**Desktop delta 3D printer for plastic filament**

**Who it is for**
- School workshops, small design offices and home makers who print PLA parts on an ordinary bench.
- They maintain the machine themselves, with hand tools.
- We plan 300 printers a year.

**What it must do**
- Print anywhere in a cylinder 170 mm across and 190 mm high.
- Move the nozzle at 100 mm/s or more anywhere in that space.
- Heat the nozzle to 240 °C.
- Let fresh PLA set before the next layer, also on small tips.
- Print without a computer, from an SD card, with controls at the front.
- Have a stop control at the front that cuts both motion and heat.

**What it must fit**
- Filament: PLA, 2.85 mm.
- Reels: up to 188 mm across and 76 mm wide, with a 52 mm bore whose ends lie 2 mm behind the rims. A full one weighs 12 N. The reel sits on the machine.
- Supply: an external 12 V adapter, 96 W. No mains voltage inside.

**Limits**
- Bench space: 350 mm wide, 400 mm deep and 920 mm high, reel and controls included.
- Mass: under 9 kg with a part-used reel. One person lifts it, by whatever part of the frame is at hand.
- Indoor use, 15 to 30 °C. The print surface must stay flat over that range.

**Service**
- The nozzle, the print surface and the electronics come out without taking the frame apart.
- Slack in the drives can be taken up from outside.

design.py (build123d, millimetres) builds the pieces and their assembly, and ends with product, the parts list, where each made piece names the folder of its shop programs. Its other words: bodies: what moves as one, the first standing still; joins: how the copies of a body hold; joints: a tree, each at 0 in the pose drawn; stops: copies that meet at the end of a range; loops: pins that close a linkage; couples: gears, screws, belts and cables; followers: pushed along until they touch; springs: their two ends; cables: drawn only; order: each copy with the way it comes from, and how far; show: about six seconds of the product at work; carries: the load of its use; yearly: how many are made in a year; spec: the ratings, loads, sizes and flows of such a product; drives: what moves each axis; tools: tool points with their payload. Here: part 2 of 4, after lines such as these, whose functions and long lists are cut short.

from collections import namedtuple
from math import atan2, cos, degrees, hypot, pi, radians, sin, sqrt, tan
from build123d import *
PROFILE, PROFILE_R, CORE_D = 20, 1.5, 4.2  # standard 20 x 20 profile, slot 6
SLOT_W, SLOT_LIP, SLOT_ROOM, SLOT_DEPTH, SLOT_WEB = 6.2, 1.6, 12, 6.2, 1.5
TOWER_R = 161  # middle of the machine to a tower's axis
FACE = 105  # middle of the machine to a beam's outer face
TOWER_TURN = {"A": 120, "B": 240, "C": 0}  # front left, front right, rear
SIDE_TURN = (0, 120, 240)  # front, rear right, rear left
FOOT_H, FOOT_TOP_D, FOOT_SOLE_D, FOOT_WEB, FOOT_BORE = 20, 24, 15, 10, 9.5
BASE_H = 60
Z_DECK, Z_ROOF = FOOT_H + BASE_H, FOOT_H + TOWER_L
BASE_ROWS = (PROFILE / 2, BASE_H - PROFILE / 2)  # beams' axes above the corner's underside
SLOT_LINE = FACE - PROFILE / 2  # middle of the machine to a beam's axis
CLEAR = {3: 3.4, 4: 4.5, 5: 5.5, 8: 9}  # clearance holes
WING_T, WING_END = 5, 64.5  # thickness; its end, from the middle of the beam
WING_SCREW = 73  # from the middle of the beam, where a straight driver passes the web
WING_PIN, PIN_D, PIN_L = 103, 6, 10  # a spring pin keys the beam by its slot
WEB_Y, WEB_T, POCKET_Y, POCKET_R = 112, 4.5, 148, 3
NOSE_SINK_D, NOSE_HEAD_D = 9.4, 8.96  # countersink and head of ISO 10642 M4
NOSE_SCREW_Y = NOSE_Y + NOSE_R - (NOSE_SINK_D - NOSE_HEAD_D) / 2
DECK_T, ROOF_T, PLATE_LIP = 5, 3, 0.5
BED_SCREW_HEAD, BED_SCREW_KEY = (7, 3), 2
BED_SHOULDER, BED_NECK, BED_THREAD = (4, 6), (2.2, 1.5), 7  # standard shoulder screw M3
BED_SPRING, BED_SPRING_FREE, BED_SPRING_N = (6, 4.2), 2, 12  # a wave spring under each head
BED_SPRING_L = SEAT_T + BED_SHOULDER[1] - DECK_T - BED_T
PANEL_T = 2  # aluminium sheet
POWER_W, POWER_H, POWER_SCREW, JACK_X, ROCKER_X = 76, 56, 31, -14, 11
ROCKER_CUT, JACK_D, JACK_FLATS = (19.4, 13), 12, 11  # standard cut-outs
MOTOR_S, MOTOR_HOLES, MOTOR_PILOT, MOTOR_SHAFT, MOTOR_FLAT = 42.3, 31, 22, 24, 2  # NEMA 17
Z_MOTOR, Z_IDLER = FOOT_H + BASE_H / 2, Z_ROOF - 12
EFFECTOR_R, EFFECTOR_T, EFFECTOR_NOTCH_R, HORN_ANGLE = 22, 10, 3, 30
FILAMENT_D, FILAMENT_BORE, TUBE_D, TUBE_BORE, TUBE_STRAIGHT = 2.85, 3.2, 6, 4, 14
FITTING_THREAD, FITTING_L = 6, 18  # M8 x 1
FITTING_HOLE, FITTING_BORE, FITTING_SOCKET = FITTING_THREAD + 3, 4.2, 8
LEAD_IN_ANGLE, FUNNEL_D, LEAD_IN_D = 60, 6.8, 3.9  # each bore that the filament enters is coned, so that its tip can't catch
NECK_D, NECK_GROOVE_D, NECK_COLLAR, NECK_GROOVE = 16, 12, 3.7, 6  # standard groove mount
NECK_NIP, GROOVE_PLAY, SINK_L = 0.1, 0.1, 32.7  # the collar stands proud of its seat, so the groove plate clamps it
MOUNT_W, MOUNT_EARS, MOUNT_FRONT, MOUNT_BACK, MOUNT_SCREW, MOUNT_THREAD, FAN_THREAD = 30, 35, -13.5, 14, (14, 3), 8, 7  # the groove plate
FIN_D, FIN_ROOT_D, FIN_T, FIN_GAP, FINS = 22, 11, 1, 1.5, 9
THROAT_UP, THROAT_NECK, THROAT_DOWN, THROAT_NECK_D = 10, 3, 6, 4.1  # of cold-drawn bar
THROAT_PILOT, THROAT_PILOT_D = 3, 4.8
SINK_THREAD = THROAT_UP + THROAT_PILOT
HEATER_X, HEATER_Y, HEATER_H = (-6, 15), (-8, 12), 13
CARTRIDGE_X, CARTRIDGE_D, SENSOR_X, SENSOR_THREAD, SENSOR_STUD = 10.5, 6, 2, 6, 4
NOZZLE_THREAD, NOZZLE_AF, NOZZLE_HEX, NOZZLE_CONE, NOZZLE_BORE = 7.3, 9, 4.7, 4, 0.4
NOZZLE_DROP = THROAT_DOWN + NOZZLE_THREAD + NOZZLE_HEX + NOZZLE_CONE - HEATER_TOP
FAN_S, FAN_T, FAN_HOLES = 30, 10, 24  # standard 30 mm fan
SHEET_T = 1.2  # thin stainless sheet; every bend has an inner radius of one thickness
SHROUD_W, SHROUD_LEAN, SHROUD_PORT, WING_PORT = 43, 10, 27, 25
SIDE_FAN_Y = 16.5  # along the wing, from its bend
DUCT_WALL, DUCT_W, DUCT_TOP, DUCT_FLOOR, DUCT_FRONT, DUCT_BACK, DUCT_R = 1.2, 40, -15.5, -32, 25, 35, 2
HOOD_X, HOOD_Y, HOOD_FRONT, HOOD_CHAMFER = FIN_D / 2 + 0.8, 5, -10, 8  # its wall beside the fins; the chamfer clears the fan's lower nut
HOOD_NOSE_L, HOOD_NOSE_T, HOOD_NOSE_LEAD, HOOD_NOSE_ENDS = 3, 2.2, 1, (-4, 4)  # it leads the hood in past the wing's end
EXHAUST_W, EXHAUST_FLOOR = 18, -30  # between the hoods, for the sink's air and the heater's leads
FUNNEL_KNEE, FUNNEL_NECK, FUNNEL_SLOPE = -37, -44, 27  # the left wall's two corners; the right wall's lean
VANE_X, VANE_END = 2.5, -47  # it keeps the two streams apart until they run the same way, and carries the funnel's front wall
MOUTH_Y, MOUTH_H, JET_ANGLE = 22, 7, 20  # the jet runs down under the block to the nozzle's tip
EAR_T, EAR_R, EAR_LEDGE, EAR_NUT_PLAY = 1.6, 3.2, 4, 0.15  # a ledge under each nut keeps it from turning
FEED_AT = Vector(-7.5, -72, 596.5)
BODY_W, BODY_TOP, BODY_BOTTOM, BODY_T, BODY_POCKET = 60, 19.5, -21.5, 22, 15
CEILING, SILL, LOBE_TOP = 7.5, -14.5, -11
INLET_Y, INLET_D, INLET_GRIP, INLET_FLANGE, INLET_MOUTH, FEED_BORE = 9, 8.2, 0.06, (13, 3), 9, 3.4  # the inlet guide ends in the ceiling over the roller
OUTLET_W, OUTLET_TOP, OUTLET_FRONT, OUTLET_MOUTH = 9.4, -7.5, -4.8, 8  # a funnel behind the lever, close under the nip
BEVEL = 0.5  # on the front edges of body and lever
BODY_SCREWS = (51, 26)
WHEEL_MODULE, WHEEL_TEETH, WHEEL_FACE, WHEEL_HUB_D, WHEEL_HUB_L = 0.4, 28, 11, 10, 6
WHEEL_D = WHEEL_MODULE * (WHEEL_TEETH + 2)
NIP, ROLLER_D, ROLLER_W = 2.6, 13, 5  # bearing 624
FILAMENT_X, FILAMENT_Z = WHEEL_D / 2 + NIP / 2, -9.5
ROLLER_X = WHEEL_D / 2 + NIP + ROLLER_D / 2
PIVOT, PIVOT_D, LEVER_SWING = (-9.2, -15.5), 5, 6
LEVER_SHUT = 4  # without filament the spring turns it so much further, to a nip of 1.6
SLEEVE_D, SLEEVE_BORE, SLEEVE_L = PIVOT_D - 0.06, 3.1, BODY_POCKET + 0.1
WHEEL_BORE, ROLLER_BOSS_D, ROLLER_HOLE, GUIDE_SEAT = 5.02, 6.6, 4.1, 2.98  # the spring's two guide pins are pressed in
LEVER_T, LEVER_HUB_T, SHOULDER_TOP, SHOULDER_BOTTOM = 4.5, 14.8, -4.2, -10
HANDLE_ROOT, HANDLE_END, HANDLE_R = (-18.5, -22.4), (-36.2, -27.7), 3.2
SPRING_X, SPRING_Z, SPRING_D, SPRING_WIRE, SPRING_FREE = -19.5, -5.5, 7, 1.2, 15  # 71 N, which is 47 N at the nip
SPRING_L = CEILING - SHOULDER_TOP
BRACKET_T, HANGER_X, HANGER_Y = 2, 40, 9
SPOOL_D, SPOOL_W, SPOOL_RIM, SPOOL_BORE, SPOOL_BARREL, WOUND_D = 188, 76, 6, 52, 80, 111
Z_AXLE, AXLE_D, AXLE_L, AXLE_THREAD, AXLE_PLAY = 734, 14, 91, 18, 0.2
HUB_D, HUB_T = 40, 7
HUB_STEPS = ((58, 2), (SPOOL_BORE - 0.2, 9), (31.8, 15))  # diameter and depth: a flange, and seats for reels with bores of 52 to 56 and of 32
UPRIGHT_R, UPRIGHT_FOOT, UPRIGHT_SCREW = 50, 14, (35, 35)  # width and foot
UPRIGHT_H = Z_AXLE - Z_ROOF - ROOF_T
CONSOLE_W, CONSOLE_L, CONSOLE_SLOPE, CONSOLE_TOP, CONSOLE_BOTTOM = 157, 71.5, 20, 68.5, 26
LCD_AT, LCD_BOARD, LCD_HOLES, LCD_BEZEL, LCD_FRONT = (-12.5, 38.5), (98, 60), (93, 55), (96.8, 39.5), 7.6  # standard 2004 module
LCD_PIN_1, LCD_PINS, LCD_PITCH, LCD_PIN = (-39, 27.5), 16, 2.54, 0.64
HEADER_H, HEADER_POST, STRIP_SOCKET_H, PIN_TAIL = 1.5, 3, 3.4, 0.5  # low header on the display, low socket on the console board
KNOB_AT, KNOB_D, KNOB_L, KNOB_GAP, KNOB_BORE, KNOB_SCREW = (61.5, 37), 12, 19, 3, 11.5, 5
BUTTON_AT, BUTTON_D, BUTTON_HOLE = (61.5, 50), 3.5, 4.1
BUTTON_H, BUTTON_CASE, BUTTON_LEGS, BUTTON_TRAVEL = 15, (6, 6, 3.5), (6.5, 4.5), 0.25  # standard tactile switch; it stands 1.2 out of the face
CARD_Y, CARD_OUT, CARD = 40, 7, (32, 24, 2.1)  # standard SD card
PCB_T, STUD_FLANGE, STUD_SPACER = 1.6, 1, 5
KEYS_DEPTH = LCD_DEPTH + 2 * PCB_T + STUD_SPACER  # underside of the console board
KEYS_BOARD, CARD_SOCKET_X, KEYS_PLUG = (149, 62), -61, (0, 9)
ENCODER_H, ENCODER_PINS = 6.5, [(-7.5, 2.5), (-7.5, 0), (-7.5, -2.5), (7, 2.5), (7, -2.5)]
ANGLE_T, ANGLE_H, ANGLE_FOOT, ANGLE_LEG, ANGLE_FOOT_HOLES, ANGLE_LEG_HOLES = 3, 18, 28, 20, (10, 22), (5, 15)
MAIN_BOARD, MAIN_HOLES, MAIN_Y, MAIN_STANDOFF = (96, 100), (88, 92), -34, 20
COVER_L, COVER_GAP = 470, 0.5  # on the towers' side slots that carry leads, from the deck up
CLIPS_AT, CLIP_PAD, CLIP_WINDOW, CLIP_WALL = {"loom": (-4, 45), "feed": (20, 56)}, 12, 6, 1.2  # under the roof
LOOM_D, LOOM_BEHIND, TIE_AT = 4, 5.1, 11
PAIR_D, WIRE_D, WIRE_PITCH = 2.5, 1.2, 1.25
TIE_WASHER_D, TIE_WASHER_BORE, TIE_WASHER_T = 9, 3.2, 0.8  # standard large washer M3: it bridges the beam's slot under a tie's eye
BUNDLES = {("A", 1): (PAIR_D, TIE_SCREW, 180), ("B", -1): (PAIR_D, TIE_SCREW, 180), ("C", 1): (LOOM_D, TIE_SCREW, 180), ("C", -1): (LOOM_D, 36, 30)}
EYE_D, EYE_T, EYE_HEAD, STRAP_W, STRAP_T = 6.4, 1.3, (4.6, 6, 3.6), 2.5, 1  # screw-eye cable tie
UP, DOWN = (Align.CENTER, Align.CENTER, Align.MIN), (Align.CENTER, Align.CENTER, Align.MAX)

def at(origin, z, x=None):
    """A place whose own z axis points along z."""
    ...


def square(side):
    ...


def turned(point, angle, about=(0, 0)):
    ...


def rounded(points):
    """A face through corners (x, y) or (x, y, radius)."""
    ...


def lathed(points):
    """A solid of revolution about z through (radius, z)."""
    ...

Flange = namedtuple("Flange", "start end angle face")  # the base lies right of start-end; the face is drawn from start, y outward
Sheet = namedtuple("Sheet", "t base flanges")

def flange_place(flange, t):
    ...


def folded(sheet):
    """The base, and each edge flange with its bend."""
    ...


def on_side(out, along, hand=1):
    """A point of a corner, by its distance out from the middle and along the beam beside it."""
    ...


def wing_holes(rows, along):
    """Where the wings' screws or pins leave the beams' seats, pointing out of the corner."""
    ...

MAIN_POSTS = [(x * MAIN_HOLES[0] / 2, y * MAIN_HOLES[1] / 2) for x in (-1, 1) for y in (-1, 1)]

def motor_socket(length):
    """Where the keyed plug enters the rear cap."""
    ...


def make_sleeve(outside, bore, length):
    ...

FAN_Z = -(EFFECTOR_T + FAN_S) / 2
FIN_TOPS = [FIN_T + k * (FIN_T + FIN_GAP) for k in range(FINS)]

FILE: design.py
def make_heat_sink():
    with BuildPart() as sink:
        Cylinder(NECK_D / 2 - 0.03, SINK_L, align=UP)
        chamfer(sink.edges().group_by(Axis.Z)[-1], 0.5)
        Cylinder(FIN_D / 2, FIN_TOPS[-1], align=UP)
        with BuildSketch(Plane.XZ):
            with Locations(*[(FIN_ROOT_D / 2, z) for z in FIN_TOPS[:-1]]):
                Rectangle(FIN_D, FIN_GAP, align=(Align.MIN, Align.MIN))
            with Locations((NECK_GROOVE_D / 2, SINK_L - NECK_COLLAR)):
                Rectangle(FIN_D, NECK_GROOVE, align=(Align.MIN, Align.MAX))
        revolve(axis=Axis.Z, mode=Mode.SUBTRACT)
        Cylinder(3, SINK_THREAD, align=UP, mode=Mode.SUBTRACT)  # M6
        with Locations((0, 0, SINK_L)):
            CounterSinkHole(FILAMENT_BORE / 2, LEAD_IN_D / 2, counter_sink_angle=LEAD_IN_ANGLE)
    return sink.part


THROAT_L = THROAT_DOWN + THROAT_NECK + SINK_THREAD


def make_throat():
    with BuildPart() as throat:
        Cylinder(3, THROAT_L - THROAT_PILOT, align=UP)
        chamfer(throat.edges().filter_by(GeomType.CIRCLE), 0.6)
        Cylinder(THROAT_PILOT_D / 2, THROAT_L, align=UP)  # the pilot draws up on the floor of the sink's hole
        with Locations((0, 0, THROAT_DOWN)):
            Cylinder(4, THROAT_NECK, align=UP, mode=Mode.SUBTRACT)
            Cylinder(THROAT_NECK_D / 2, THROAT_NECK, align=UP)  # the thin neck keeps the heat down
        with Locations((0, 0, THROAT_L)):
            CounterSinkHole(FILAMENT_BORE / 2, LEAD_IN_D / 2, counter_sink_angle=LEAD_IN_ANGLE)
    return throat.part


NOZZLE_RELIEF, NOZZLE_RELIEF_D, NOZZLE_CONE_D, NOZZLE_TIP_D, NOZZLE_MELT = 1.3, 4.7, 8, 1.4, 14


def make_nozzle():
    """The hexagon's shoulder lies on z = 0."""
    tip, melt = -NOZZLE_HEX - NOZZLE_CONE, NOZZLE_THREAD - NOZZLE_MELT
    with BuildPart() as nozzle:
        with BuildSketch():
            RegularPolygon(NOZZLE_AF / 2, 6, major_radius=False)
        extrude(amount=-NOZZLE_HEX)
        add(lathed([(0, tip), (NOZZLE_TIP_D / 2, tip), (NOZZLE_CONE_D / 2, -NOZZLE_HEX), (NOZZLE_RELIEF_D / 2, -NOZZLE_HEX), (NOZZLE_RELIEF_D / 2, NOZZLE_RELIEF),
                    (3, NOZZLE_RELIEF), (3, NOZZLE_THREAD - 0.6), (2.4, NOZZLE_THREAD), (0, NOZZLE_THREAD)]))
        add(lathed([(0, melt - FILAMENT_BORE / 2 / tan(radians(59))), (FILAMENT_BORE / 2, melt), (FILAMENT_BORE / 2, NOZZLE_THREAD), (0, NOZZLE_THREAD)]), mode=Mode.SUBTRACT)
        Hole(NOZZLE_BORE / 2)
    return nozzle.part


def make_heater_block():
    with BuildPart() as block:
        with Locations((HEATER_X[0], HEATER_Y[0], 0)):
            Box(HEATER_X[1] - HEATER_X[0], HEATER_Y[1] - HEATER_Y[0], HEATER_H, align=(Align.MIN, Align.MIN, Align.CENTER))
        Hole(3)  # M6
        with Locations(at((CARTRIDGE_X, 0, 0), (0, 1, 0))):
            Hole(CARTRIDGE_D / 2)
        with Locations(at((SENSOR_X, HEATER_Y[1], 0), (0, 1, 0))):
            Hole(1.5, SENSOR_THREAD)
        with Locations((CARTRIDGE_X, 0, 0)):
            Cylinder(1.5, HEATER_H, align=DOWN, mode=Mode.SUBTRACT)  # set screw
    return block.part


def make_cartridge():
    with BuildPart() as cartridge:
        Cylinder(CARTRIDGE_D / 2 - 0.02, HEATER_Y[1] - HEATER_Y[0], align=DOWN)
        with GridLocations(2.4, 1, 2, 1):
            Cylinder(0.8, 3, align=UP)
    return cartridge.part


def make_thermistor():
    with BuildPart() as sensor:
        with BuildSketch():
            RegularPolygon(2.5, 6, major_radius=False)
        extrude(amount=4)
        Cylinder(1.5, SENSOR_STUD, align=DOWN)
    return sensor.part


def make_fitting():
    with BuildPart() as fitting:
        with BuildSketch():
            RegularPolygon(5, 6, major_radius=False, rotation=30)
        extrude(amount=2.5)
        with BuildSketch(Plane.XY.offset(8)):
            RegularPolygon(5.5, 6, major_radius=False, rotation=30)
        extrude(amount=FITTING_L - 8)
        add(lathed([(0, 0), (7, 0), (7, FITTING_L - 3), (4, FITTING_L), (0, FITTING_L)]), mode=Mode.INTERSECT)
        Cylinder(4.4, 8, align=UP)
        with Locations((0, 0, 4.2), (0, 0, 6.2)):
            Cylinder(4.9, 1)
        Cylinder(4, FITTING_THREAD, align=DOWN)
        with Locations((0, 0, FITTING_L)):
            CounterBoreHole(FITTING_BORE / 2, TUBE_D / 2, FITTING_SOCKET)
        with Locations(at((0, 0, -FITTING_THREAD), (0, 0, -1))):
            CounterSinkHole(FITTING_BORE / 2, 2.8, FITTING_THREAD, LEAD_IN_ANGLE)
    return fitting.part


def make_feed_tube_end():
    """Out of a fitting's mouth. Its bore is coned, so that the filament can't catch on it."""
    with BuildPart() as tube:
        with Locations(at((0, 0, -FITTING_SOCKET), (0, 0, -1))):
            Cylinder(TUBE_D / 2, FITTING_SOCKET + TUBE_STRAIGHT, align=DOWN)
            CounterSinkHole(TUBE_BORE / 2, TUBE_BORE / 2 + 0.5, counter_sink_angle=LEAD_IN_ANGLE)
    return tube.part


SHROUD_SCREWS = [(x, (FAN_S - FAN_HOLES) / 2) for x in (-FAN_HOLES / 2, FAN_HOLES / 2)]
SHROUD_SEAT = at((0, MOUNT_FRONT - SHEET_T, -EFFECTOR_T / 2), (0, 1, 0), (1, 0, 0))
WING_L, WING_UP = FAN_S / cos(radians(SHROUD_LEAN)), (1, -1)  # x runs up the right wing and down the left
SIDE_FAN_SCREWS = [(x * FAN_HOLES / 2, -FAN_HOLES / 2) for x in (-1, 1)]  # from the fan's axis, up and backward
DUCT_SCREW = (FAN_HOLES / 2, FAN_HOLES / 2)
PORT_Y, PORT_Z = MOUNT_FRONT + SHEET_T + SIDE_FAN_Y, FAN_Z - SHEET_T * sin(radians(SHROUD_LEAN))  # a side fan's axis, at the wing's inner face
HOOD_SIDE = [(HOOD_FRONT, DUCT_TOP), (HOOD_FRONT, DUCT_FLOOR + HOOD_CHAMFER), (HOOD_FRONT + HOOD_CHAMFER, DUCT_FLOOR), (DUCT_FRONT, DUCT_FLOOR)]


def inside(points, wall):
    """The face within a wall that runs along these corners."""
    with BuildSketch() as shape:
        add(rounded(points))
        offset(amount=-wall, kind=Kind.INTERSECTION)
    return shape.face()


def wing_port(up):
    """The fan's round, as far as the duct's hood covers it."""
    hood = inside([(up * (z - PORT_Z) / cos(radians(SHROUD_LEAN)), y - PORT_Y) for y, z in HOOD_SIDE + [(DUCT_FRONT, DUCT_TOP)]], DUCT_WALL)
    with BuildSketch() as port:
        Circle(WING_PORT / 2)
        add(hood, mode=Mode.INTERSECT)
        fillet(port.vertices(), 1)
    return port.sketch


def shroud_sheet():
    """x right, y down from the effector, z backward."""
    top = SHROUD_W / 2 - 2 * SHEET_T / cos(radians(SHROUD_LEAN))
    bottom = top - FAN_S * tan(radians(SHROUD_LEAN))
    with BuildSketch() as front:
        add(rounded([(top, 0), (bottom, FAN_S), (-bottom, FAN_S), (-top, 0)]))
        with Locations((0, FAN_S / 2)):
            Circle(SHROUD_PORT / 2, mode=Mode.SUBTRACT)
        with Locations(*SHROUD_SCREWS):
            Circle(CLEAR[3] / 2, mode=Mode.SUBTRACT)
    flanges, reach = [], SIDE_FAN_Y + FAN_S / 2
    for ends, up in zip((((bottom, FAN_S), (top, 0)), ((-top, 0), (-bottom, FAN_S))), WING_UP):
        port = wing_port(up)
        with BuildSketch() as wing:
            add(rounded([(0, 0), (WING_L, 0), (WING_L, reach, 2), (0, reach, 2)]))
            with Locations((WING_L / 2, SIDE_FAN_Y)):
                add(port, mode=Mode.SUBTRACT)
                with Locations(*[(up * x, y) for x, y in (*SIDE_FAN_SCREWS, DUCT_SCREW)]):
                    Circle(CLEAR[3] / 2, mode=Mode.SUBTRACT)
        flanges.append(Flange(*ends, 90, wing.face()))
    return Sheet(SHEET_T, front.face(), flanges)


def make_fan_bracket():
    return folded(shroud_sheet())


WINGS = [SHROUD_SEAT * flange_place(wing, SHEET_T) * Pos(WING_L / 2, SIDE_FAN_Y, SHEET_T) for wing in shroud_sheet().flanges]  # their inner faces, on the fans' axes


def duct_form(wall):
    """The duct's outside, or the air's way within a wall of this thickness."""
    side, gap, shoulder = DUCT_W / 2, EXHAUST_W / 2, FAN_S / 2 + wall
    slope, lip = tan(radians(JET_ANGLE)), MOUTH_H / 2 + DUCT_WALL / cos(radians(JET_ANGLE))
    arm = [(gap, EXHAUST_FLOOR), (gap, DUCT_TOP), (side, DUCT_TOP, DUCT_R)]
    funnel = [(side, DUCT_FLOOR), (side - (NOZZLE_DROP + DUCT_FLOOR) * tan(radians(FUNNEL_SLOPE)), -NOZZLE_DROP),
              (HEATER_X[0], -NOZZLE_DROP), (HEATER_X[0], FUNNEL_NECK), (-side, FUNNEL_KNEE, DUCT_R)]
    snout = [(y, y * slope - NOZZLE_DROP + s * lip) for y, s in ((DUCT_FRONT, 1), (MOUTH_Y - 2 * wall, 1), (MOUTH_Y - 2 * wall, -1), (DUCT_BACK, -1))]
    bay = [(side, HOOD_X - HOOD_Y - side), (HOOD_X, -HOOD_Y), (HOOD_X, HOOD_Y), (gap, HOOD_Y + HOOD_X - gap), (gap, DUCT_FRONT)]
    front = inside(arm + funnel + [(-x, *rest) for x, *rest in reversed(arm)], wall)
    flank = inside(HOOD_SIDE + snout + [(DUCT_BACK, DUCT_TOP)], wall)
    plan = inside(bay + [(-x, y) for x, y in reversed(bay)], -wall)
    with BuildPart() as form:
        with BuildSketch(Plane.YZ):
            add(flank)
        extrude(amount=side, both=True)
        with BuildSketch(Plane.XZ):
            add(front)
        extrude(amount=DUCT_BACK, both=True, mode=Mode.INTERSECT)
        with BuildSketch(Plane.XY.offset(DUCT_FLOOR)):  # the bay for the sink
            add(plan)
        extrude(amount=-DUCT_FLOOR, mode=Mode.SUBTRACT)
        for wing in WINGS:  # each hood lies open on its wing; a shoulder, sloped inside, meets the wing's end
            with BuildSketch(wing * Location(Plane.YZ)):
                add(rounded([(-FAN_S, 0), (shoulder, 0), (shoulder + (FAN_T if wall else 0), -FAN_T), (-FAN_S, -FAN_T)]))
            extrude(amount=FAN_S / 2, both=True, mode=Mode.SUBTRACT)
    return form.part


def make_fan_duct():
    """It slides in between the wings from behind, and takes both side fans' air round the sink and the heater block to the layer just laid."""
    outside, airway = duct_form(0), duct_form(DUCT_WALL)
    (x, y), root = DUCT_SCREW, (DUCT_TOP - DUCT_WALL - PORT_Z) / cos(radians(SHROUD_LEAN))
    tip, heel = HOOD_FRONT - PORT_Y - HOOD_NOSE_L, HOOD_FRONT - PORT_Y + HOOD_NOSE_T
    with BuildPart() as duct:
        add(outside)
        for wing, up in zip(WINGS, WING_UP):
            with BuildSketch(wing * Pos(up * HOOD_NOSE_ENDS[0], 0) * Location(Plane.YZ)):
                add(rounded([(heel, 0), (tip + HOOD_NOSE_L / 2, 0), (tip, HOOD_NOSE_LEAD), (tip, HOOD_NOSE_T), (heel, HOOD_NOSE_T)]))
            extrude(amount=up * (HOOD_NOSE_ENDS[1] - HOOD_NOSE_ENDS[0]))
            for top, thickness in ((x + EAR_R, EAR_T), (x - NUT[3] / 2 - EAR_NUT_PLAY, EAR_LEDGE)):  # ear and ledge rise at 45 degrees from behind
                with BuildSketch(wing):
                    add(rounded([(up * root, y - EAR_R), (up * top, y - EAR_R), *[(up * u, x + y + 2 * EAR_R - u) for u in (top, root)]]))
                extrude(amount=thickness)
            with Locations(wing * Pos(up * x, y, EAR_T)):
                Hole(CLEAR[3] / 2, EAR_T)
        add(airway, mode=Mode.SUBTRACT)
        with Locations((VANE_X, DUCT_FRONT, VANE_END)):
            Box(DUCT_WALL, DUCT_BACK - DUCT_FRONT, EXHAUST_FLOOR - VANE_END, align=(Align.CENTER, Align.MIN, Align.MIN))
    return duct.part


def make_fan_frame():
    with BuildPart() as frame:
        with BuildSketch():
            RectangleRounded(FAN_S, FAN_S, 2.5)
            Circle(13.8, mode=Mode.SUBTRACT)
            with Locations(*square(FAN_HOLES)):
                Circle(1.6, mode=Mode.SUBTRACT)
        extrude(amount=FAN_T)
        with BuildSketch():  # the motor's base and its three struts
            Circle(8)
            with PolarLocations(10.6, 3, start_angle=-90):
                Rectangle(7, 2.4)
        extrude(amount=1.8)
    return frame.part


def make_fan_rotor():
    with BuildPart() as blades:
        with PolarLocations(10, 7):
            Box(7.5, 7.6, 0.7, rotation=(42, 0, 0))
        Cylinder(13.3, FAN_T, mode=Mode.INTERSECT)
    with BuildPart() as rotor:
        with Locations((0, 0, 2)):
            Cylinder(8, FAN_T - 2.5, align=UP)
        fillet(rotor.edges().group_by(Axis.Z)[-1], 0.6)
        with Locations((0, 0, 5.8)):
            add(blades.part)
    return rotor.part


# ================================================================ extruder
HANDLE_SLOPE = degrees(atan2(HANDLE_ROOT[1] - HANDLE_END[1], HANDLE_ROOT[0] - HANDLE_END[0]))
BODY_HOLES = [(x * BODY_SCREWS[0] / 2, y * BODY_SCREWS[1] / 2) for x in (-1, 1) for y in (-1, 1)]
HEAD_ROOM_D, HEAD_ROOM_H, WHEEL_ROOM_D, BODY_THREAD = 6.2, 2, 13, 8


def handle_edge(along, side):
    """A point on the handle's upper (1) or lower (-1) edge, from its end."""
    x, y = turned((along, side * HANDLE_R), HANDLE_SLOPE)
    return HANDLE_END[0] + x, HANDLE_END[1] + y


def lever_pocket(deep=False):
    """Without filament the lever rests on the lobe at the left; lifted, its handle meets the lobe's underside. Behind the lever the sill rises to the outlet."""
    outer, inner = (turned(handle_edge(s, 1), -LEVER_SWING, PIVOT) for s in (0, 18.6))
    left, right, knee, heel = FILAMENT_X - OUTLET_W / 2, FILAMENT_X + OUTLET_W / 2, Vector(23.5, -7.5), Vector(13, SILL)
    foot = knee + (heel - knee) * (right - knee.X) / (heel.X - knee.X)
    sill = [(right, foot.Y, 2.1), (right, OUTLET_TOP, 0.5), (left, OUTLET_TOP, 0.5), (-1.5, SILL + 2.5, 3)] if deep else [(heel.X, SILL, 6), (-1.5, SILL, 4)]
    return rounded([outer, (*inner, 2), (inner[0], LOBE_TOP, 2), (-26.4, LOBE_TOP, 2.1), (-26.4, CEILING, 3), (-4, CEILING, 3), (0, INLET_Y, 3), (knee.X, INLET_Y, 5), (knee.X, knee.Y, 6),
                    *sill, (-1.5, -30), (outer[0], -30)])


def body_outline():
    half = BODY_W / 2
    return rounded([(-half, BODY_TOP), (-half, BODY_BOTTOM), (half - 3, BODY_BOTTOM), (half, BODY_BOTTOM + 3), (half, BODY_TOP)])


def make_extruder_body():
    outline, pocket, deep = body_outline(), lever_pocket(), lever_pocket(deep=True)
    with BuildPart() as body:
        extrude(outline, amount=-BODY_T)
        extrude(pocket, amount=OUTLET_FRONT, mode=Mode.SUBTRACT)
        extrude(deep, amount=-BODY_POCKET, mode=Mode.SUBTRACT)
        chamfer(body.edges().group_by(Axis.Z)[-1], BEVEL)
        Hole(WHEEL_ROOM_D / 2)
        with Locations(PIVOT):
            Hole(1.5)
        with Locations(*[at((x, y, -BODY_T), (0, 0, -1)) for x, y in square(MOTOR_HOLES)]):
            Hole(HEAD_ROOM_D / 2, HEAD_ROOM_H)
        with Locations(*[at((x, y, -BODY_T), (0, 0, -1)) for x, y in BODY_HOLES]):
            Hole(1.5, BODY_THREAD)
        with Locations(at((FILAMENT_X, BODY_TOP, FILAMENT_Z), (0, 1, 0))):
            Hole(INLET_D / 2, BODY_TOP - INLET_Y)
        with Locations(at((FILAMENT_X, OUTLET_TOP, FILAMENT_Z), (0, 1, 0))):
            CounterSinkHole(FEED_BORE / 2, OUTLET_MOUTH / 2, OUTLET_TOP - BODY_BOTTOM, LEAD_IN_ANGLE)
        with Locations(at((SPRING_X, BODY_TOP, SPRING_Z), (0, 1, 0))):
            Hole(GUIDE_SEAT / 2, BODY_TOP - CEILING)
        with Locations(at((FILAMENT_X, BODY_BOTTOM, FILAMENT_Z), (0, -1, 0))):
            Hole(4, FITTING_HOLE)  # M8 x 1
    return body.part


INLET_L = Z_ROOF + ROOF_T - FEED_AT.Z - INLET_Y


def make_inlet_guide():
    """A funnel on the roof, whose stem is pressed into the extruder's body."""
    with BuildPart() as guide:
        Cylinder((INLET_D + INLET_GRIP) / 2, INLET_L, align=DOWN)
        chamfer(guide.edges().group_by(Axis.Z)[0], 0.5)
        Cylinder(INLET_FLANGE[0] / 2, INLET_FLANGE[1], align=UP)
        with Locations((0, 0, INLET_FLANGE[1])):
            CounterSinkHole(FEED_BORE / 2, INLET_MOUTH / 2, counter_sink_angle=LEAD_IN_ANGLE)
    return guide.part


def lever_outline():
    arm = rounded([handle_edge(0, -1), (*handle_edge(29.1, -1), 5), (-2.8, -16.5, 8), (2.4, -11.9, 8), turned((ROLLER_X, -5), 26.5, (ROLLER_X, 0)), (ROLLER_X, SHOULDER_TOP),
                   (-23.8, SHOULDER_TOP, 1), (-23.8, SHOULDER_BOTTOM, 1), (-16.5, SHOULDER_BOTTOM, 2.1), (*handle_edge(21.4, 1), 2.1), handle_edge(0, 1)])
    with BuildSketch() as outline:
        add(arm)
        with Locations(HANDLE_END):
            Circle(HANDLE_R)
        with Locations((ROLLER_X, 0)):
            Circle(5)
        fillet(outline.vertices().sort_by_distance((ROLLER_X - 3, SHOULDER_TOP, 0))[0], 2.1)
        with Locations(turned((0, 0), -LEVER_SHUT / 2, PIVOT)):
            Circle(WHEEL_D / 2 + 1, mode=Mode.SUBTRACT)
    return outline.sketch


def make_lever():
    outline = lever_outline()
    hub = rounded([(-30, 0), (-30, -12), (-15, -12, 2.1), (-15, -21, 3), (-5.8, -21), (-5.8, 0)])
    with BuildPart() as lever:
        extrude(outline, amount=-LEVER_T)
        with BuildSketch():  # hub and spring shoulder
            add(outline)
            add(hub, mode=Mode.INTERSECT)
        extrude(amount=-LEVER_HUB_T)
        chamfer(lever.edges().group_by(Axis.Z)[-1], BEVEL)
        with Locations((ROLLER_X, 0)):
            Cylinder(ROLLER_BOSS_D / 2, -FILAMENT_Z - ROLLER_W / 2, align=DOWN)  # bears on the inner ring only
            Hole(ROLLER_HOLE / 2)
        with Locations(PIVOT):
            Hole(PIVOT_D / 2)
        with Locations(at((SPRING_X, SHOULDER_TOP, SPRING_Z), (0, 1, 0))):
            Hole(GUIDE_SEAT / 2, SHOULDER_TOP - SHOULDER_BOTTOM + 0.5)
    return lever.part


def make_pivot_sleeve():
    return make_sleeve(SLEEVE_D, SLEEVE_BORE, SLEEVE_L)

def make_spring():
    return make_sleeve(SPRING_D, SPRING_D - 2 * SPRING_WIRE, SPRING_L)


def make_drive_wheel():
    """Straight teeth that bite the filament, above a hub with a set screw on the shaft's flat."""
    pitch_r, m = WHEEL_MODULE * WHEEL_TEETH / 2, WHEEL_MODULE
    flank = [(pitch_r - 1.4 * m, 0.98 * m), (pitch_r - 0.3 * m, 0.88 * m), (pitch_r + 1.2 * m, 0.28 * m)]
    tooth = rounded(flank + [(x, -y) for x, y in reversed(flank)])
    with BuildPart() as wheel:
        with BuildSketch():
            Circle(pitch_r - 1.25 * m)
            with PolarLocations(0, WHEEL_TEETH):
                add(tooth)
            Circle(WHEEL_D / 2, mode=Mode.INTERSECT)
        extrude(amount=WHEEL_FACE)
        Cylinder(WHEEL_HUB_D / 2, WHEEL_HUB_L, align=DOWN)
        Hole(WHEEL_BORE / 2)
        with Locations(at((0, 0, -WHEEL_HUB_L / 2), (0, 1, 0))):
            Cylinder(1.5, WHEEL_HUB_D, align=UP, mode=Mode.SUBTRACT)
    return wheel.part


def hanger_sheet():
    half, ear = BODY_W / 2, HANGER_X + 7
    with BuildSketch() as leg:
        add(body_outline())
        Circle(MOTOR_PILOT / 2 + 0.15, mode=Mode.SUBTRACT)
        with Locations(*square(MOTOR_HOLES), *BODY_HOLES):
            Circle(CLEAR[3] / 2, mode=Mode.SUBTRACT)
    depth = BODY_T - BRACKET_T
    with BuildSketch() as top:
        add(rounded([(0, 0), (BODY_W, 0), (half + ear, 4, 2), (half + ear, depth, 2), (half - ear, depth, 2), (half - ear, 4, 2)]))
        with Locations((half - HANGER_X, HANGER_Y), (half + HANGER_X, HANGER_Y)):
            Circle(CLEAR[4] / 2, mode=Mode.SUBTRACT)
        with Locations((half + FILAMENT_X, depth + FILAMENT_Z)):
            Circle(CLEAR[8] / 2, mode=Mode.SUBTRACT)
    return Sheet(BRACKET_T, leg.face(), [Flange((-half, BODY_TOP), (half, BODY_TOP), 90, top.face())])


def make_extruder_bracket():
    return folded(hanger_sheet())


# ================================================================ spool stand
def upright_sheet():
    """About the axle; z points to the spool."""
    low = 2 * PANEL_T - UPRIGHT_H
    with BuildSketch() as plate:
        Circle(UPRIGHT_R)
        Rectangle(2 * UPRIGHT_R, -low, align=(Align.CENTER, Align.MAX))
        Circle(CLEAR[8] / 2, mode=Mode.SUBTRACT)
        with Locations((0, low / 2)):
            SlotOverall(70, 60, rotation=90, mode=Mode.SUBTRACT)
    with BuildSketch() as foot:
        add(rounded([(0, 0), (2 * UPRIGHT_R, 0), (2 * UPRIGHT_R, UPRIGHT_FOOT, 3), (0, UPRIGHT_FOOT, 3)]))
        with Locations(*[(UPRIGHT_R + s * UPRIGHT_SCREW[1], AXLE_L / 2 - PANEL_T - UPRIGHT_SCREW[0]) for s in (-1, 1)]):
            Circle(CLEAR[4] / 2, mode=Mode.SUBTRACT)
    return Sheet(PANEL_T, plate.face(), [Flange((UPRIGHT_R, low), (-UPRIGHT_R, low), 90, foot.face())])


def make_upright():
    return folded(upright_sheet())


def make_axle():
    with BuildPart() as axle:
        Cylinder((AXLE_D - AXLE_PLAY) / 2, AXLE_L)
        chamfer(axle.edges().filter_by(GeomType.CIRCLE), 0.5)
        with Locations(*[at((0, 0, s * AXLE_L / 2), (0, 0, s)) for s in (-1, 1)]):
            Hole(4, AXLE_THREAD)  # M8
    return axle.part


def make_spool_hub():
    with BuildPart() as hub:
        for k, (d, depth) in enumerate(HUB_STEPS):
            Cylinder(d / 2, depth, align=DOWN)
            if k:
                chamfer(hub.edges().group_by(Axis.Z)[0], 1)
        Cylinder(HUB_D / 2, HUB_T, align=UP)
        Hole(AXLE_D / 2)
    return hub.part


def make_spool():
    outer, inner = SPOOL_W / 2, SPOOL_W / 2 - SPOOL_RIM
    boss, seat = HUB_STEPS[0][0] / 2 + 1, outer - HUB_STEPS[0][1]
    half = [(SPOOL_BORE / 2, seat), (boss + 1, seat), (boss + 1, inner + 2), (SPOOL_D / 2 - 2, inner + 2), (SPOOL_D / 2 - 2, outer),
            (SPOOL_D / 2, outer), (SPOOL_D / 2, inner), (SPOOL_BARREL / 2, inner)]
    with BuildPart() as spool:
        add(lathed(half + [(r, -z) for r, z in reversed(half)]))
        with Locations(*[Location((0, 0, s * (inner + 2)), (0, 90 - 90 * s, a)) for s in (-1, 1) for a in range(0, 360, 60)]):
            with Locations((boss, 0, 0)):
                Box(SPOOL_D / 2 - boss - 1, 2, SPOOL_RIM - 2.5, align=(Align.MIN, Align.CENTER, Align.MIN))  # ribs
    return spool.part


def make_winding():
    inner, turns = SPOOL_W / 2 - SPOOL_RIM, 22
    pitch, r = 2 * inner / turns, (WOUND_D - FILAMENT_D) / 2
    with BuildPart() as winding:
        with BuildSketch(Plane.XZ):
            with BuildLine():
                Polyline((r, inner), (SPOOL_BARREL / 2, inner), (SPOOL_BARREL / 2, -inner), (r, -inner))
                for z in (k * pitch - inner for k in range(turns)):
                    ThreePointArc((r, z), (WOUND_D / 2 - 0.1, z + pitch / 2), (r, z + pitch))
            make_face()
        revolve(axis=Axis.Z)
    return winding.part


# ================================================================ console and boards
STUDS = [(LCD_AT[0] + x * LCD_HOLES[0] / 2, LCD_AT[1] + y * LCD_HOLES[1] / 2) for x in (-1, 1) for y in (-1, 1)]
CONSOLE_BACK = FACE + 1
CARD_DEPTH = KEYS_DEPTH + 1.5


def in_console(forward, z):
    """(y, z) in the console of a point so far forward of its rear edge, at height z."""
    return turned((forward, CONSOLE_TOP - z), -CONSOLE_SLOPE)


def console_sheet():
    t, bend = SHEET_T, 90 - CONSOLE_SLOPE
    half, setback = CONSOLE_W / 2 - 2 * t, 2 * t * tan(radians(bend / 2))
    length, reach = CONSOLE_L - setback, CONSOLE_L * cos(radians(CONSOLE_SLOPE))
    with BuildSketch() as top:
        Rectangle(2 * half, length, align=(Align.CENTER, Align.MIN))
        with Locations(LCD_AT):
            Rectangle(LCD_BEZEL[0] + 0.6, LCD_BEZEL[1] + 0.6, mode=Mode.SUBTRACT)
        with Locations(KNOB_AT):
            Circle(4, mode=Mode.SUBTRACT)
        with Locations(BUTTON_AT):
            Circle(BUTTON_HOLE / 2, mode=Mode.SUBTRACT)
    skirt, ear = CONSOLE_TOP - CONSOLE_L * sin(radians(CONSOLE_SLOPE)) - CONSOLE_BOTTOM - setback, t - 0.2
    front = rounded([(0, 0), (2 * half, 0), (2 * half + ear, ear), (2 * half + ear, skirt), (-ear, skirt), (-ear, ear)])
    flanges = [Flange((-half, length), (half, length), bend, front)]
    cheek = [(0, 2 * t), (length, 2 * t), in_console(reach, CONSOLE_BOTTOM + skirt - 1.6), in_console(reach, CONSOLE_BOTTOM), in_console(0, CONSOLE_BOTTOM), in_console(0, CONSOLE_TOP - 4)]
    holes = [in_console(FACE + 2 * ANGLE_T + s - CONSOLE_BACK, FOOT_H + BASE_ROWS[0]) for s in ANGLE_LEG_HOLES]
    for side in (-1, 1):
        flat = lambda y, z: (y if side < 0 else length - y, z - 2 * t)
        with BuildSketch() as face:
            add(rounded([flat(*p) for p in cheek]))
            with Locations(*[flat(*p) for p in holes]):
                Circle(CLEAR[3] / 2, mode=Mode.SUBTRACT)
            if side < 0:
                with Locations(flat(CARD_Y, CARD_DEPTH)):
                    RectangleRounded(CARD[1] + 2, CARD[2] + 1, 0.5, mode=Mode.SUBTRACT)
        flanges.append(Flange(*[(side * half, y) for y in (0, length)[::-side]], 90, face.face()))
    return Sheet(t, top.face(), flanges)


def make_console():
    return folded(console_sheet())


def angle_sheet():
    half = ANGLE_H / 2
    with BuildSketch() as foot:
        add(rounded([(0, -half), (0, half), (-ANGLE_FOOT, half, 2), (-ANGLE_FOOT, -half, 2)]))
        with Locations(*[(-s, 0) for s in ANGLE_FOOT_HOLES]):
            Circle(CLEAR[4] / 2, mode=Mode.SUBTRACT)
    with BuildSketch() as leg:
        add(rounded([(0, 0), (ANGLE_H, 0), (ANGLE_H, ANGLE_LEG, 2), (0, ANGLE_LEG, 2)]))
        with Locations(*[(half, s) for s in ANGLE_LEG_HOLES]):
            Circle(1.5, mode=Mode.SUBTRACT)  # M3
    return Sheet(ANGLE_T, foot.face(), [Flange((0, half), (0, -half), 90, leg.face())])


def make_console_bracket():
    return folded(angle_sheet())


KNOB_CHAMFER, KNOB_BORE_D = 0.6, 6.1


def make_knob():
    with BuildPart() as knob:
        Cylinder(KNOB_D / 2, KNOB_L, align=UP)
        chamfer(knob.edges().group_by(Axis.Z)[-1], KNOB_CHAMFER)
        Cylinder(KNOB_BORE_D / 2, KNOB_BORE, align=UP, mode=Mode.SUBTRACT)
        with Locations(at((0, 0, KNOB_SCREW), (0, 1, 0))):
            Cylinder(1.5, KNOB_D, align=UP, mode=Mode.SUBTRACT)  # set screw
    return knob.part


def on_keys(point):
    """A point of the console's face, on the console board."""
    return point[0], LCD_AT[1] - point[1]


LCD_PIN_ROW = [(LCD_PIN_1[0] + LCD_PITCH * k, LCD_PIN_1[1]) for k in range(LCD_PINS)]


def make_console_board():
    with BuildPart() as board:
        Box(*KEYS_BOARD, PCB_T, align=UP)
        with Locations(*map(on_keys, STUDS)):
            Hole(1.6)
        with Locations(on_keys(LCD_AT)), Locations(*LCD_PIN_ROW):
            Hole(0.5)
        with Locations(on_keys(KNOB_AT)), Locations(*ENCODER_PINS):
            Hole(0.5)
        with Locations(on_keys(BUTTON_AT)), GridLocations(*BUTTON_LEGS, 2, 2):
            Hole(0.55)
        with BuildSketch(), Locations(on_keys(KNOB_AT)), GridLocations(1, 11.2, 1, 2):  # the encoder's lugs
            SlotOverall(2.8, 1.5)
        extrude(amount=PCB_T, mode=Mode.SUBTRACT)
        with Locations(on_keys((CARD_SOCKET_X, CARD_Y))), Locations((9.2, 9.5)):  # the card socket's peg
            Hole(0.8)
    return board.part


def make_controller():
    with BuildPart() as board:
        Box(*MAIN_BOARD, PCB_T, align=UP)
        with Locations(*MAIN_POSTS):
            Hole(1.6)
    return board.part


def make_display_board():
    with BuildPart() as board:
        Box(*LCD_BOARD, PCB_T, align=DOWN)
        with GridLocations(*LCD_HOLES, 2, 2):
            Hole(1.6)
        with Locations(*LCD_PIN_ROW):
            Hole(0.5)
    return board.part


def make_display_bezel():
    with BuildPart() as bezel:
        Box(*LCD_BEZEL, LCD_FRONT, align=UP)
        Box(LCD_BEZEL[0] - 1, LCD_BEZEL[1] - 1, LCD_FRONT - 0.5, align=UP, mode=Mode.SUBTRACT)
        Box(77, 25.2, LCD_FRONT, align=UP, mode=Mode.SUBTRACT)
    return bezel.part


def make_display_glass():
    with BuildPart() as glass:
        Box(LCD_BEZEL[0] - 1, LCD_BEZEL[1] - 1, LCD_FRONT - 0.5, align=UP)
    return glass.part


def make_pin_header():
    """It hangs under the display's board, whose underside is z = 0."""
    with BuildPart() as header:
        with Locations(*LCD_PIN_ROW):
            Box(LCD_PITCH, LCD_PITCH, HEADER_H, align=DOWN)
            Box(LCD_PIN, LCD_PIN, HEADER_H + HEADER_POST, align=DOWN)
            Box(LCD_PIN, LCD_PIN, PCB_T + PIN_TAIL, align=UP)
    return header.part


def make_socket_strip():
    """It stands on the console board, whose top is z = 0."""
    with BuildPart() as strip:
        with Locations(*LCD_PIN_ROW):
            Box(LCD_PITCH, LCD_PITCH, STRIP_SOCKET_H, align=UP)
            Box(LCD_PIN / 2, LCD_PIN, PCB_T + PIN_TAIL, align=DOWN)
            with Locations((0, 0, STRIP_SOCKET_H)):
                Box(LCD_PIN, LCD_PIN, HEADER_POST, align=DOWN, mode=Mode.SUBTRACT)
    return strip.part


def make_encoder():
    """Standard 11 mm encoder, standing on the board at z = 0."""
    with BuildPart() as body:
        Box(13.2, 12, ENCODER_H, align=UP)
        chamfer(body.edges().filter_by(Axis.Z), 0.8)
        with Locations(*[(x, y, 1.7) for x, y in ENCODER_PINS]):
            Box(0.4, 0.8, 4.5, align=DOWN)
        with Locations(*[(x * 0.86, y, 1.5) for x, y in ENCODER_PINS]):
            Box(2.2, 0.8, 0.4)
        with Locations((0, 0, ENCODER_H)):
            Cylinder(3.5, 7, align=UP)
        with Locations((0, 0, ENCODER_H + 7)):
            Hole(2.55, 10)
    return body.part


def make_encoder_shaft():
    with BuildPart() as shaft:
        with Locations((0, 0, ENCODER_H + 20)):
            Cylinder(3, 12.5, align=DOWN)
            Cylinder(2.5, 22.9, align=DOWN)
        chamfer(shaft.edges().group_by(Axis.Z)[-1], 0.5)
        with Locations((0, 1.5, ENCODER_H + 10)):
            Box(6, 6, 10, align=(Align.CENTER, Align.MIN, Align.MIN), mode=Mode.SUBTRACT)
    return shaft.part


def make_stop_switch():
    with BuildPart() as case:
        Box(*BUTTON_CASE, align=UP)
        with Locations((0, 0, 1.3)), GridLocations(*BUTTON_LEGS, 2, 2):
            Box(0.3, 0.7, 4.8, align=DOWN)
            Box(0.7, 0.7, 0.3, align=DOWN)
        with Locations((0, 0, BUTTON_CASE[2])):
            Hole(BUTTON_D / 2 + 0.1, 1.3)
    return case.part


def make_stop_button():
    with BuildPart() as button:
        with Locations((0, 0, BUTTON_H)):
            Cylinder(BUTTON_D / 2, BUTTON_H - BUTTON_CASE[2] + 0.8, align=DOWN)
        chamfer(button.edges().group_by(Axis.Z)[-1], 0.2)
    return button.part


CARD_END = -CONSOLE_W / 2 - CARD_OUT + CARD[0] - CARD_SOCKET_X  # how far the card reaches past the socket's middle


def make_card_socket():
    with BuildPart() as socket:
        Box(24, 26.5, 3, align=DOWN)
        with Locations((CARD_END, 0, KEYS_DEPTH - CARD_DEPTH)):
            Box(CARD[0], CARD[1] + 0.2, CARD[2] + 0.1, align=(Align.MAX, Align.CENTER, Align.CENTER), mode=Mode.SUBTRACT)
    return socket.part


def make_card():
    with BuildPart() as card:
        with Locations((CARD_END, 0, KEYS_DEPTH - CARD_DEPTH)):
            Box(*CARD, align=(Align.MAX, Align.CENTER, Align.CENTER))
        chamfer(card.edges().filter_by(Axis.Z).group_by(Axis.X)[-1].sort_by(Axis.Y)[0], 4)
    return card.part


JACK_TAGS, ROCKER_TAGS = [(0, 0, -18.5), (0, -4, -18.5)], [(0, 0, -20), (7, 0, -20)]


def make_jack():
    with BuildPart() as jack:
        Cylinder(JACK_D / 2, 14, align=DOWN)
        Box(JACK_D, JACK_FLATS, 14, align=DOWN, mode=Mode.INTERSECT)
        Cylinder(6.9, 2, align=UP)
        chamfer(jack.edges().group_by(Axis.Z)[-1], 0.5)
        with Locations((0, 0, -8)):
            Cylinder(3.15, 10, align=UP, mode=Mode.SUBTRACT)
            Cylinder(1.22, 9, align=UP)
        with Locations(*JACK_TAGS):
            Box(2.2, 0.4, 4.5, align=UP)
    return jack.part


def make_rocker_housing():
    with BuildPart() as housing:
        Box(21, 15, 2, align=UP)
        fillet(housing.edges().filter_by(Axis.Z), 1)
        Box(18.9, 12.7, 12.5, align=DOWN)
        with BuildSketch(Plane.XZ):  # snap wedges
            add(rounded([(9.4, -1.3), (10.2, -2.9), (9.4, -8)]))
            mirror(about=Plane.YZ)
        extrude(amount=2.9, both=True)
        with Locations((0, 0, 2)):
            Box(16.9, 11.3, 7, align=DOWN, mode=Mode.SUBTRACT)
        with Locations(at((0, 0, 1), (0, 1, 0))):
            Cylinder(0.65, 12.2, mode=Mode.SUBTRACT)
        with Locations(*ROCKER_TAGS):
            Box(0.8, 4.8, 7.5, align=UP)
    return housing.part


def make_rocker():
    with BuildPart() as rocker:
        with BuildSketch(Plane.XZ):
            with Locations((0, 1)):
                Circle(8.3)
            add(rounded([(0, 2.3), (8.3, 5.3), (8.3, 0.5), (-8.3, -2.5), (-8.3, 2.3)]), mode=Mode.INTERSECT)
        extrude(amount=5.5, both=True)
        with Locations(at((0, 0, 1), (0, 1, 0))):
            Cylinder(0.6, 12.1)
    return rocker.part


def make_slot_cover():
    half, barb = SLOT_W / 2 - 0.03, -SLOT_LIP - 0.03
    side = [(half, 0), (half, barb), (half + 0.4, barb), (half, barb - 0.7), (half - 0.5, barb - 0.7), (half - 0.5, -0.6)]
    with BuildPart() as cover:
        with BuildSketch(Plane.YZ):
            add(rounded(side + [(-y, z) for y, z in reversed(side)]))
        extrude(amount=COVER_L / 2, both=True)
    return cover.part


def make_cable_clip():
    outside = CLIP_WINDOW + 2 * CLIP_WALL
    with BuildPart() as clip:
        Box(CLIP_PAD, CLIP_PAD, CLIP_WALL, align=UP)
        Box(outside, CLIP_PAD / 2, outside, align=UP)
        with Locations((0, 0, CLIP_WALL)):
            Box(CLIP_WINDOW, CLIP_PAD, CLIP_WINDOW, align=UP, mode=Mode.SUBTRACT)
            Box(outside, CLIP_PAD, 0.8, align=(Align.MIN, Align.CENTER, Align.MIN), mode=Mode.SUBTRACT)
    return clip.part


def make_cable_tie():
    """Round the feed tube, on the z axis, and the loom behind it."""
    tube, loom = TUBE_D / 2 - 0.05, LOOM_D / 2 - 0.2  # drawn tight
    with BuildSketch() as bundle:
        Circle(tube)
        with Locations((0, LOOM_BEHIND)):
            Circle(loom)
        add(rounded([(tube, 0), (loom, LOOM_BEHIND), (-loom, LOOM_BEHIND), (-tube, 0)]))
    with BuildPart() as tie:
        with BuildSketch():
            Circle(tube + 1)
            with Locations((0, LOOM_BEHIND)):
                Circle(loom + 1)
            add(rounded([(tube + 1, 0), (loom + 1, LOOM_BEHIND), (-loom - 1, LOOM_BEHIND), (-tube - 1, 0)]))
            add(bundle.sketch, mode=Mode.SUBTRACT)
        extrude(amount=1.25, both=True)
        with Locations((0, LOOM_BEHIND + loom + 0.2)):
            Box(3.6, 4.4, 4.4, align=(Align.CENTER, Align.MIN, Align.CENTER))
    return tie.part


def tie_loop(d):
    """The middle of a bundle, d across, from the screw of its tie."""
    return Vector(EYE_D / 2 + EYE_HEAD[0] - STRAP_T + d / 2, 0, EYE_HEAD[2] - STRAP_T + d / 2 + 0.2)


def make_eye_tie(d):
    """Its eye lies on z = 0, and its strap is drawn tight round a bundle that runs along y."""
    loop = at(tie_loop(d), (0, 1, 0))
    with BuildPart() as tie:
        with BuildSketch():
            Circle(EYE_D / 2)
            Rectangle(EYE_D / 2, EYE_HEAD[1], align=(Align.MIN, Align.CENTER))
            Circle(CLEAR[3] / 2, mode=Mode.SUBTRACT)
        extrude(amount=EYE_T)
        with Locations((EYE_D / 2, 0)):
            Box(*EYE_HEAD, align=(Align.MIN, Align.CENTER, Align.MIN))
        with Locations(loop):
            Cylinder(d / 2 + STRAP_T, STRAP_W)
            Cylinder(d / 2, EYE_HEAD[1], mode=Mode.SUBTRACT)
    return tie.part


# ================================================================ standard parts
PITCH = {2: 0.4, 3: 0.5, 4: 0.7, 5: 0.8, 6: 1, 8: 1.25}
KEY, PAN_D = {3: 2.5, 4: 3, 5: 4, 8: 6}, {2: 4, 3: 5.6}
CAP_D, BUTTON_HEAD, NUT = {3: 5.5, 4: 7, 5: 8.5, 8: 13}, {3: (5.7, 1.65), 4: (7.6, 2.2), 5: (9.5, 2.75)}, {3: 5.5, 4: 7, 5: 8, 12: 14}


def screw(d, length, head, key):
    """A shank under z = 0, a head through (radius, z), and a hexagon socket."""
    with BuildPart() as body:
        add(lathed([(0, -length), (0.38 * d, -length), (d / 2, 0.12 * d - length), *head, (0, head[-1][1])]))
        with BuildSketch(Plane.XY.offset(head[-1][1])):
            if key:
                RegularPolygon(key / 2, 6, major_radius=False)
            else:
                Rectangle(d, min(0.7, d / 3))
                Rectangle(min(0.7, d / 3), d)
        extrude(amount=-0.4 * d, mode=Mode.SUBTRACT)
    return body.part


def make_cap_screw(d, length):
    r = CAP_D[d] / 2
    return screw(d, length, [(d / 2, 0), (r, 0), (r, 0.9 * d), (0.9 * r, d)], KEY[d])


def make_button_screw(d, length):
    r, h = BUTTON_HEAD[d][0] / 2, BUTTON_HEAD[d][1]
    return screw(d, length, [(d / 2, 0), (r, 0), (r, 0.15 * h), (0.9 * r, 0.4 * h), (0.4 * r, h)], 0.6 * d)


def make_pan_screw(d, length):
    r, h = PAN_D[d] / 2, 0.8 * d
    return screw(d, length, [(d / 2, 0), (r, 0), (r, 0.45 * h), (0.85 * r, 0.8 * h), (0.6 * r, h)], None)


def make_countersunk_screw(length):
    return screw(4, length, [(2, -2.48), (NOSE_HEAD_D / 2, 0)], 2.5)


def make_shoulder_screw():
    """Its shoulder seats on z = 0."""
    (neck, relief), (shoulder, length), (head, height) = ((d / 2, h) for d, h in (BED_NECK, BED_SHOULDER, BED_SCREW_HEAD))
    outline = [(1.5, -relief), (neck, -relief), (neck, 0), (shoulder, 0), (shoulder, length), (head, length), (head, length + 0.9 * height), (0.9 * head, length + height)]
    return screw(3, BED_THREAD, outline, BED_SCREW_KEY)


def make_wave_spring():
    return make_sleeve(*BED_SPRING, BED_SPRING_L)


def make_set_screw(length):
    return screw(3, length, [(1.5, 0)], 1.5)


def make_nut(d, height, collar=0):
    with BuildPart() as nut:
        with BuildSketch():
            RegularPolygon(NUT[d] / 2, 6, major_radius=False)
        extrude(amount=height)
        if collar:
            Cylinder(0.46 * NUT[d], height + collar, align=UP)
        Hole(d / 2)
    return nut.part


def make_slot_nut(d):
    """Hammer nut for slot 6, turned tight; the slot runs along x and its lips bear on z = 0."""
    with BuildPart() as nut:
        with BuildSketch(Plane.YZ):
            add(rounded([(-5, 0), (-5, -2.1), (-4, -3.1), (4, -3.1), (5, -2.1), (5, 0)]))
        extrude(amount=2.9, both=True)
        extrude(rounded([(2.9, 5, 2.6), (-2.9, 5), (-2.9, -5, 2.6), (2.9, -5)]), amount=-3.1, mode=Mode.INTERSECT)
        extrude(rounded([(2.9, 2.9, 2.6), (-2.9, 2.9), (-2.9, -2.9, 2.6), (2.9, -2.9)]), amount=1.3)
        Hole(d / 2)
    return nut.part


def make_dowel(length):
    return lathed([(0, 0), (1.2, 0), (1.5, 0.3), (1.5, length - 0.3), (1.2, length), (0, length)])


def make_spring_pin():
    """Slotted, as driven into its hole; the slot lies in the line of the load."""
    with BuildPart() as pin:
        Cylinder(PIN_D / 2, PIN_L)
        chamfer(pin.edges().filter_by(GeomType.CIRCLE), 0.6)
        Hole(PIN_D / 2 - 1.2)
        Box(0.7, PIN_D, PIN_L, align=(Align.CENTER, Align.MIN, Align.CENTER), mode=Mode.SUBTRACT)
    return pin.part


def make_weld_stud():
    return lathed([(0, 0), (2.25, 0), (2.25, STUD_FLANGE), (1.5, STUD_FLANGE), (1.5, 20), (0, 20)])


def make_standoff():
    return make_nut(3, MAIN_STANDOFF)


def make_outer_ring():
    """Of bearing 624, with its two shields."""
    half = [(3.5, 0.3), (5.2, 0.3), (5.2, 0), (ROLLER_D / 2, 0)]
    return lathed(half + [(r, ROLLER_W - z) for r, z in reversed(half)])


# ================================================================ where each copy stands, and the order of assembly
AT, BODIES, ORDER, JOINS = {}, {"frame": []}, [], []
JOINTS, STOPS, LOOPS, COUPLES, FOLLOWERS, DRIVES = [], [], [], [], [], []
TOWERS = {name: Rot(0, 0, a) for name, a in TOWER_TURN.items()}
SIDES = [Rot(0, 0, a) for a in SIDE_TURN]
X, Y, Z, FLIP = Vector(1, 0, 0), Vector(0, 1, 0), Vector(0, 0, 1), Rot(180, 0, 0)


def spot(place, *point):
    return (place * Pos(*point)).position


def heading(place, way=Z):
    return spot(place, way) - place.position


def plain(vector):
    return [round(v, 5) for v in vector]


def upright_plane(y, z):
    """x across, y up, z toward -y."""
    return at((0, y, z), -Y, X)


def copy_of(name, place, body="frame"):
    AT.setdefault(name, []).append(place)
    BODIES.setdefault(body, []).append(f"{name}-{len(AT[name])}")
    return BODIES[body][-1]


def put(steps, copies, way, travel=30, **words):
    steps.append({"put": copies, "from": plain(way), "travel": travel, **words})


def fit(steps, name, places, body="frame", way=Z, travel=30, **words):
    """Copies of a piece, each from the side that way names in its own axes."""
    copies, batches = [copy_of(name, place, body) for place in places], {}
    for copy, place in zip(copies, places):
        batches.setdefault(tuple(plain(heading(place, way))), []).append(copy)
    for side, batch in batches.items():
        put(steps, batch, side, travel, **words)
    return copies


def fit_unit(steps, parts, way, travel=30):
    """The parts (name, place, body) of one bought unit."""
    copies = [copy_of(*part) for part in parts]
    put(steps, copies, way, travel)
    return copies


def fit_group(steps, name, group, way, travel):
    steps.append({"group": name, "steps": group})
    put(steps, ["@" + name], way, travel)


def drop_nuts(d, faces, steps=ORDER, slide=0):
    """Hammer nuts under places on a profile's face: z out of it, x along the slot. Where that is cramped, a nut is dropped in further back and slid there."""
    for face in faces:
        way = {"path": [plain(heading(face, -slide * X)), plain(heading(face, 8 * Z))]} if slide else {"from": plain(heading(face)), "travel": 8}
        steps.append({"put": [copy_of(f"Slot nut M{d}", face * Pos(0, 0, -SLOT_LIP))], **way, "turn": {"at": plain(face.position), "axis": plain(heading(face)), "angle": 90}})


def over(places, height):
    return [place * Pos(0, 0, height) for place in places]


def joint(name, kind, on, moves, place, way=Z, **words):
    JOINTS.append({"name": name, "type": kind, "on": on, "moves": moves, "at": plain(place.position), "axis": plain(heading(place, way)), **words})


def on_beams(along, z, way):
    return [side * at((x, -SLOT_LINE, z), way, X) for side in SIDES for x in (-along, along)]


def build_ring(steps, name, bottom, rows):
    """Three corners stand in a jig; each beam is pushed onto their pins from outside, and screwed from the middle."""
    places = [tower * Pos(0, TOWER_R, bottom) for tower in TOWERS.values()]
    for place, body in zip(places, fit(steps, name, places, travel=10)):
        JOINS.extend([pin, body, "press"] for pin in fit(steps, "Spring pin", [place * hole for hole in wing_holes(rows, WING_PIN)], travel=PIN_L + 2))
    for side, z in ((side, bottom + z) for side in SIDES for z in rows):
        group, seats = [], [side * at((x, PROFILE - FACE, z), Y, X) for x in (-WING_SCREW, WING_SCREW)]
        beam, = fit(group, "Beam", [side * Pos(0, -SLOT_LINE, z) * Rot(0, 90, 0)])
        drop_nuts(5, seats, group)
        fit_group(steps, beam.lower(), group, heading(side, -Y), 30)
        fit(steps, "Button screw M5x10", over(seats, WING_T), travel=14)


def clamp_towers(bottom, rows, end):
    seats = [tower * at((0, TOWER_R + PROFILE / 2, bottom + z), Y, Z) for tower in TOWERS.values() for z in rows]
    fit(ORDER, "Slot nut M4", over(seats, -SLOT_LIP), way=end * X, travel=BASE_H + 5)
    fit(ORDER, "Countersunk screw M4x8", over(seats, NOSE_SCREW_Y - TOWER_R - PROFILE / 2))


def fit_motor(steps, kind, place, length, body):
    return fit_unit(steps, [(f"{kind} motor caps", place, "frame"), (f"{kind} motor stator", place, "frame"),
                            (f"{kind} motor socket", place * Pos(motor_socket(length)), "frame"), (f"{kind} motor shaft", place, body)], -Z if kind == "Tower" else -heading(place))


# ---------------------------------------------------------------- base
MOTORS = {name: tower * at((0, WEB_Y - PANEL_T, Z_MOTOR), Y, Z) for name, tower in TOWERS.items()}
MAIN = SIDES[1] * Pos(0, MAIN_Y, FOOT_H + MAIN_STANDOFF)
POWER = SIDES[2] * upright_plane(-FACE, Z_MOTOR)
JACK, ROCKER = POWER * Pos(JACK_X, 0, PANEL_T), POWER * Pos(ROCKER_X, 0, PANEL_T)
CONSOLE = at((0, -CONSOLE_BACK, CONSOLE_TOP), (0, *turned((0, -1), CONSOLE_SLOPE)), X)
KEYS = CONSOLE * Pos(0, LCD_AT[1], KEYS_DEPTH) * FLIP
BELT_PULL, BELT_HOLD, BELT_SPEED = 26, 63, 250  # N running and holding: 0.17 and 0.4 N m on the pitch radius; mm/s
EYE_TIES = {PAIR_D: "Thin eye tie", LOOM_D: "Thick eye tie"}


def tie_seat(name, hand):
    """On the inner face of the lower beam: z out of it, x along its slot toward the tower."""
    return TOWERS[name] * at((*on_side(FACE - PROFILE, BUNDLES[name, hand][1], hand), FOOT_H + BASE_ROWS[0]), on_side(-1, 0, hand), on_side(0, 1, hand))


def tie_place(name, hand):
    return tie_seat(name, hand) * Pos(0, 0, TIE_WASHER_T) * Rot(0, 0, -hand * BUNDLES[name, hand][2])
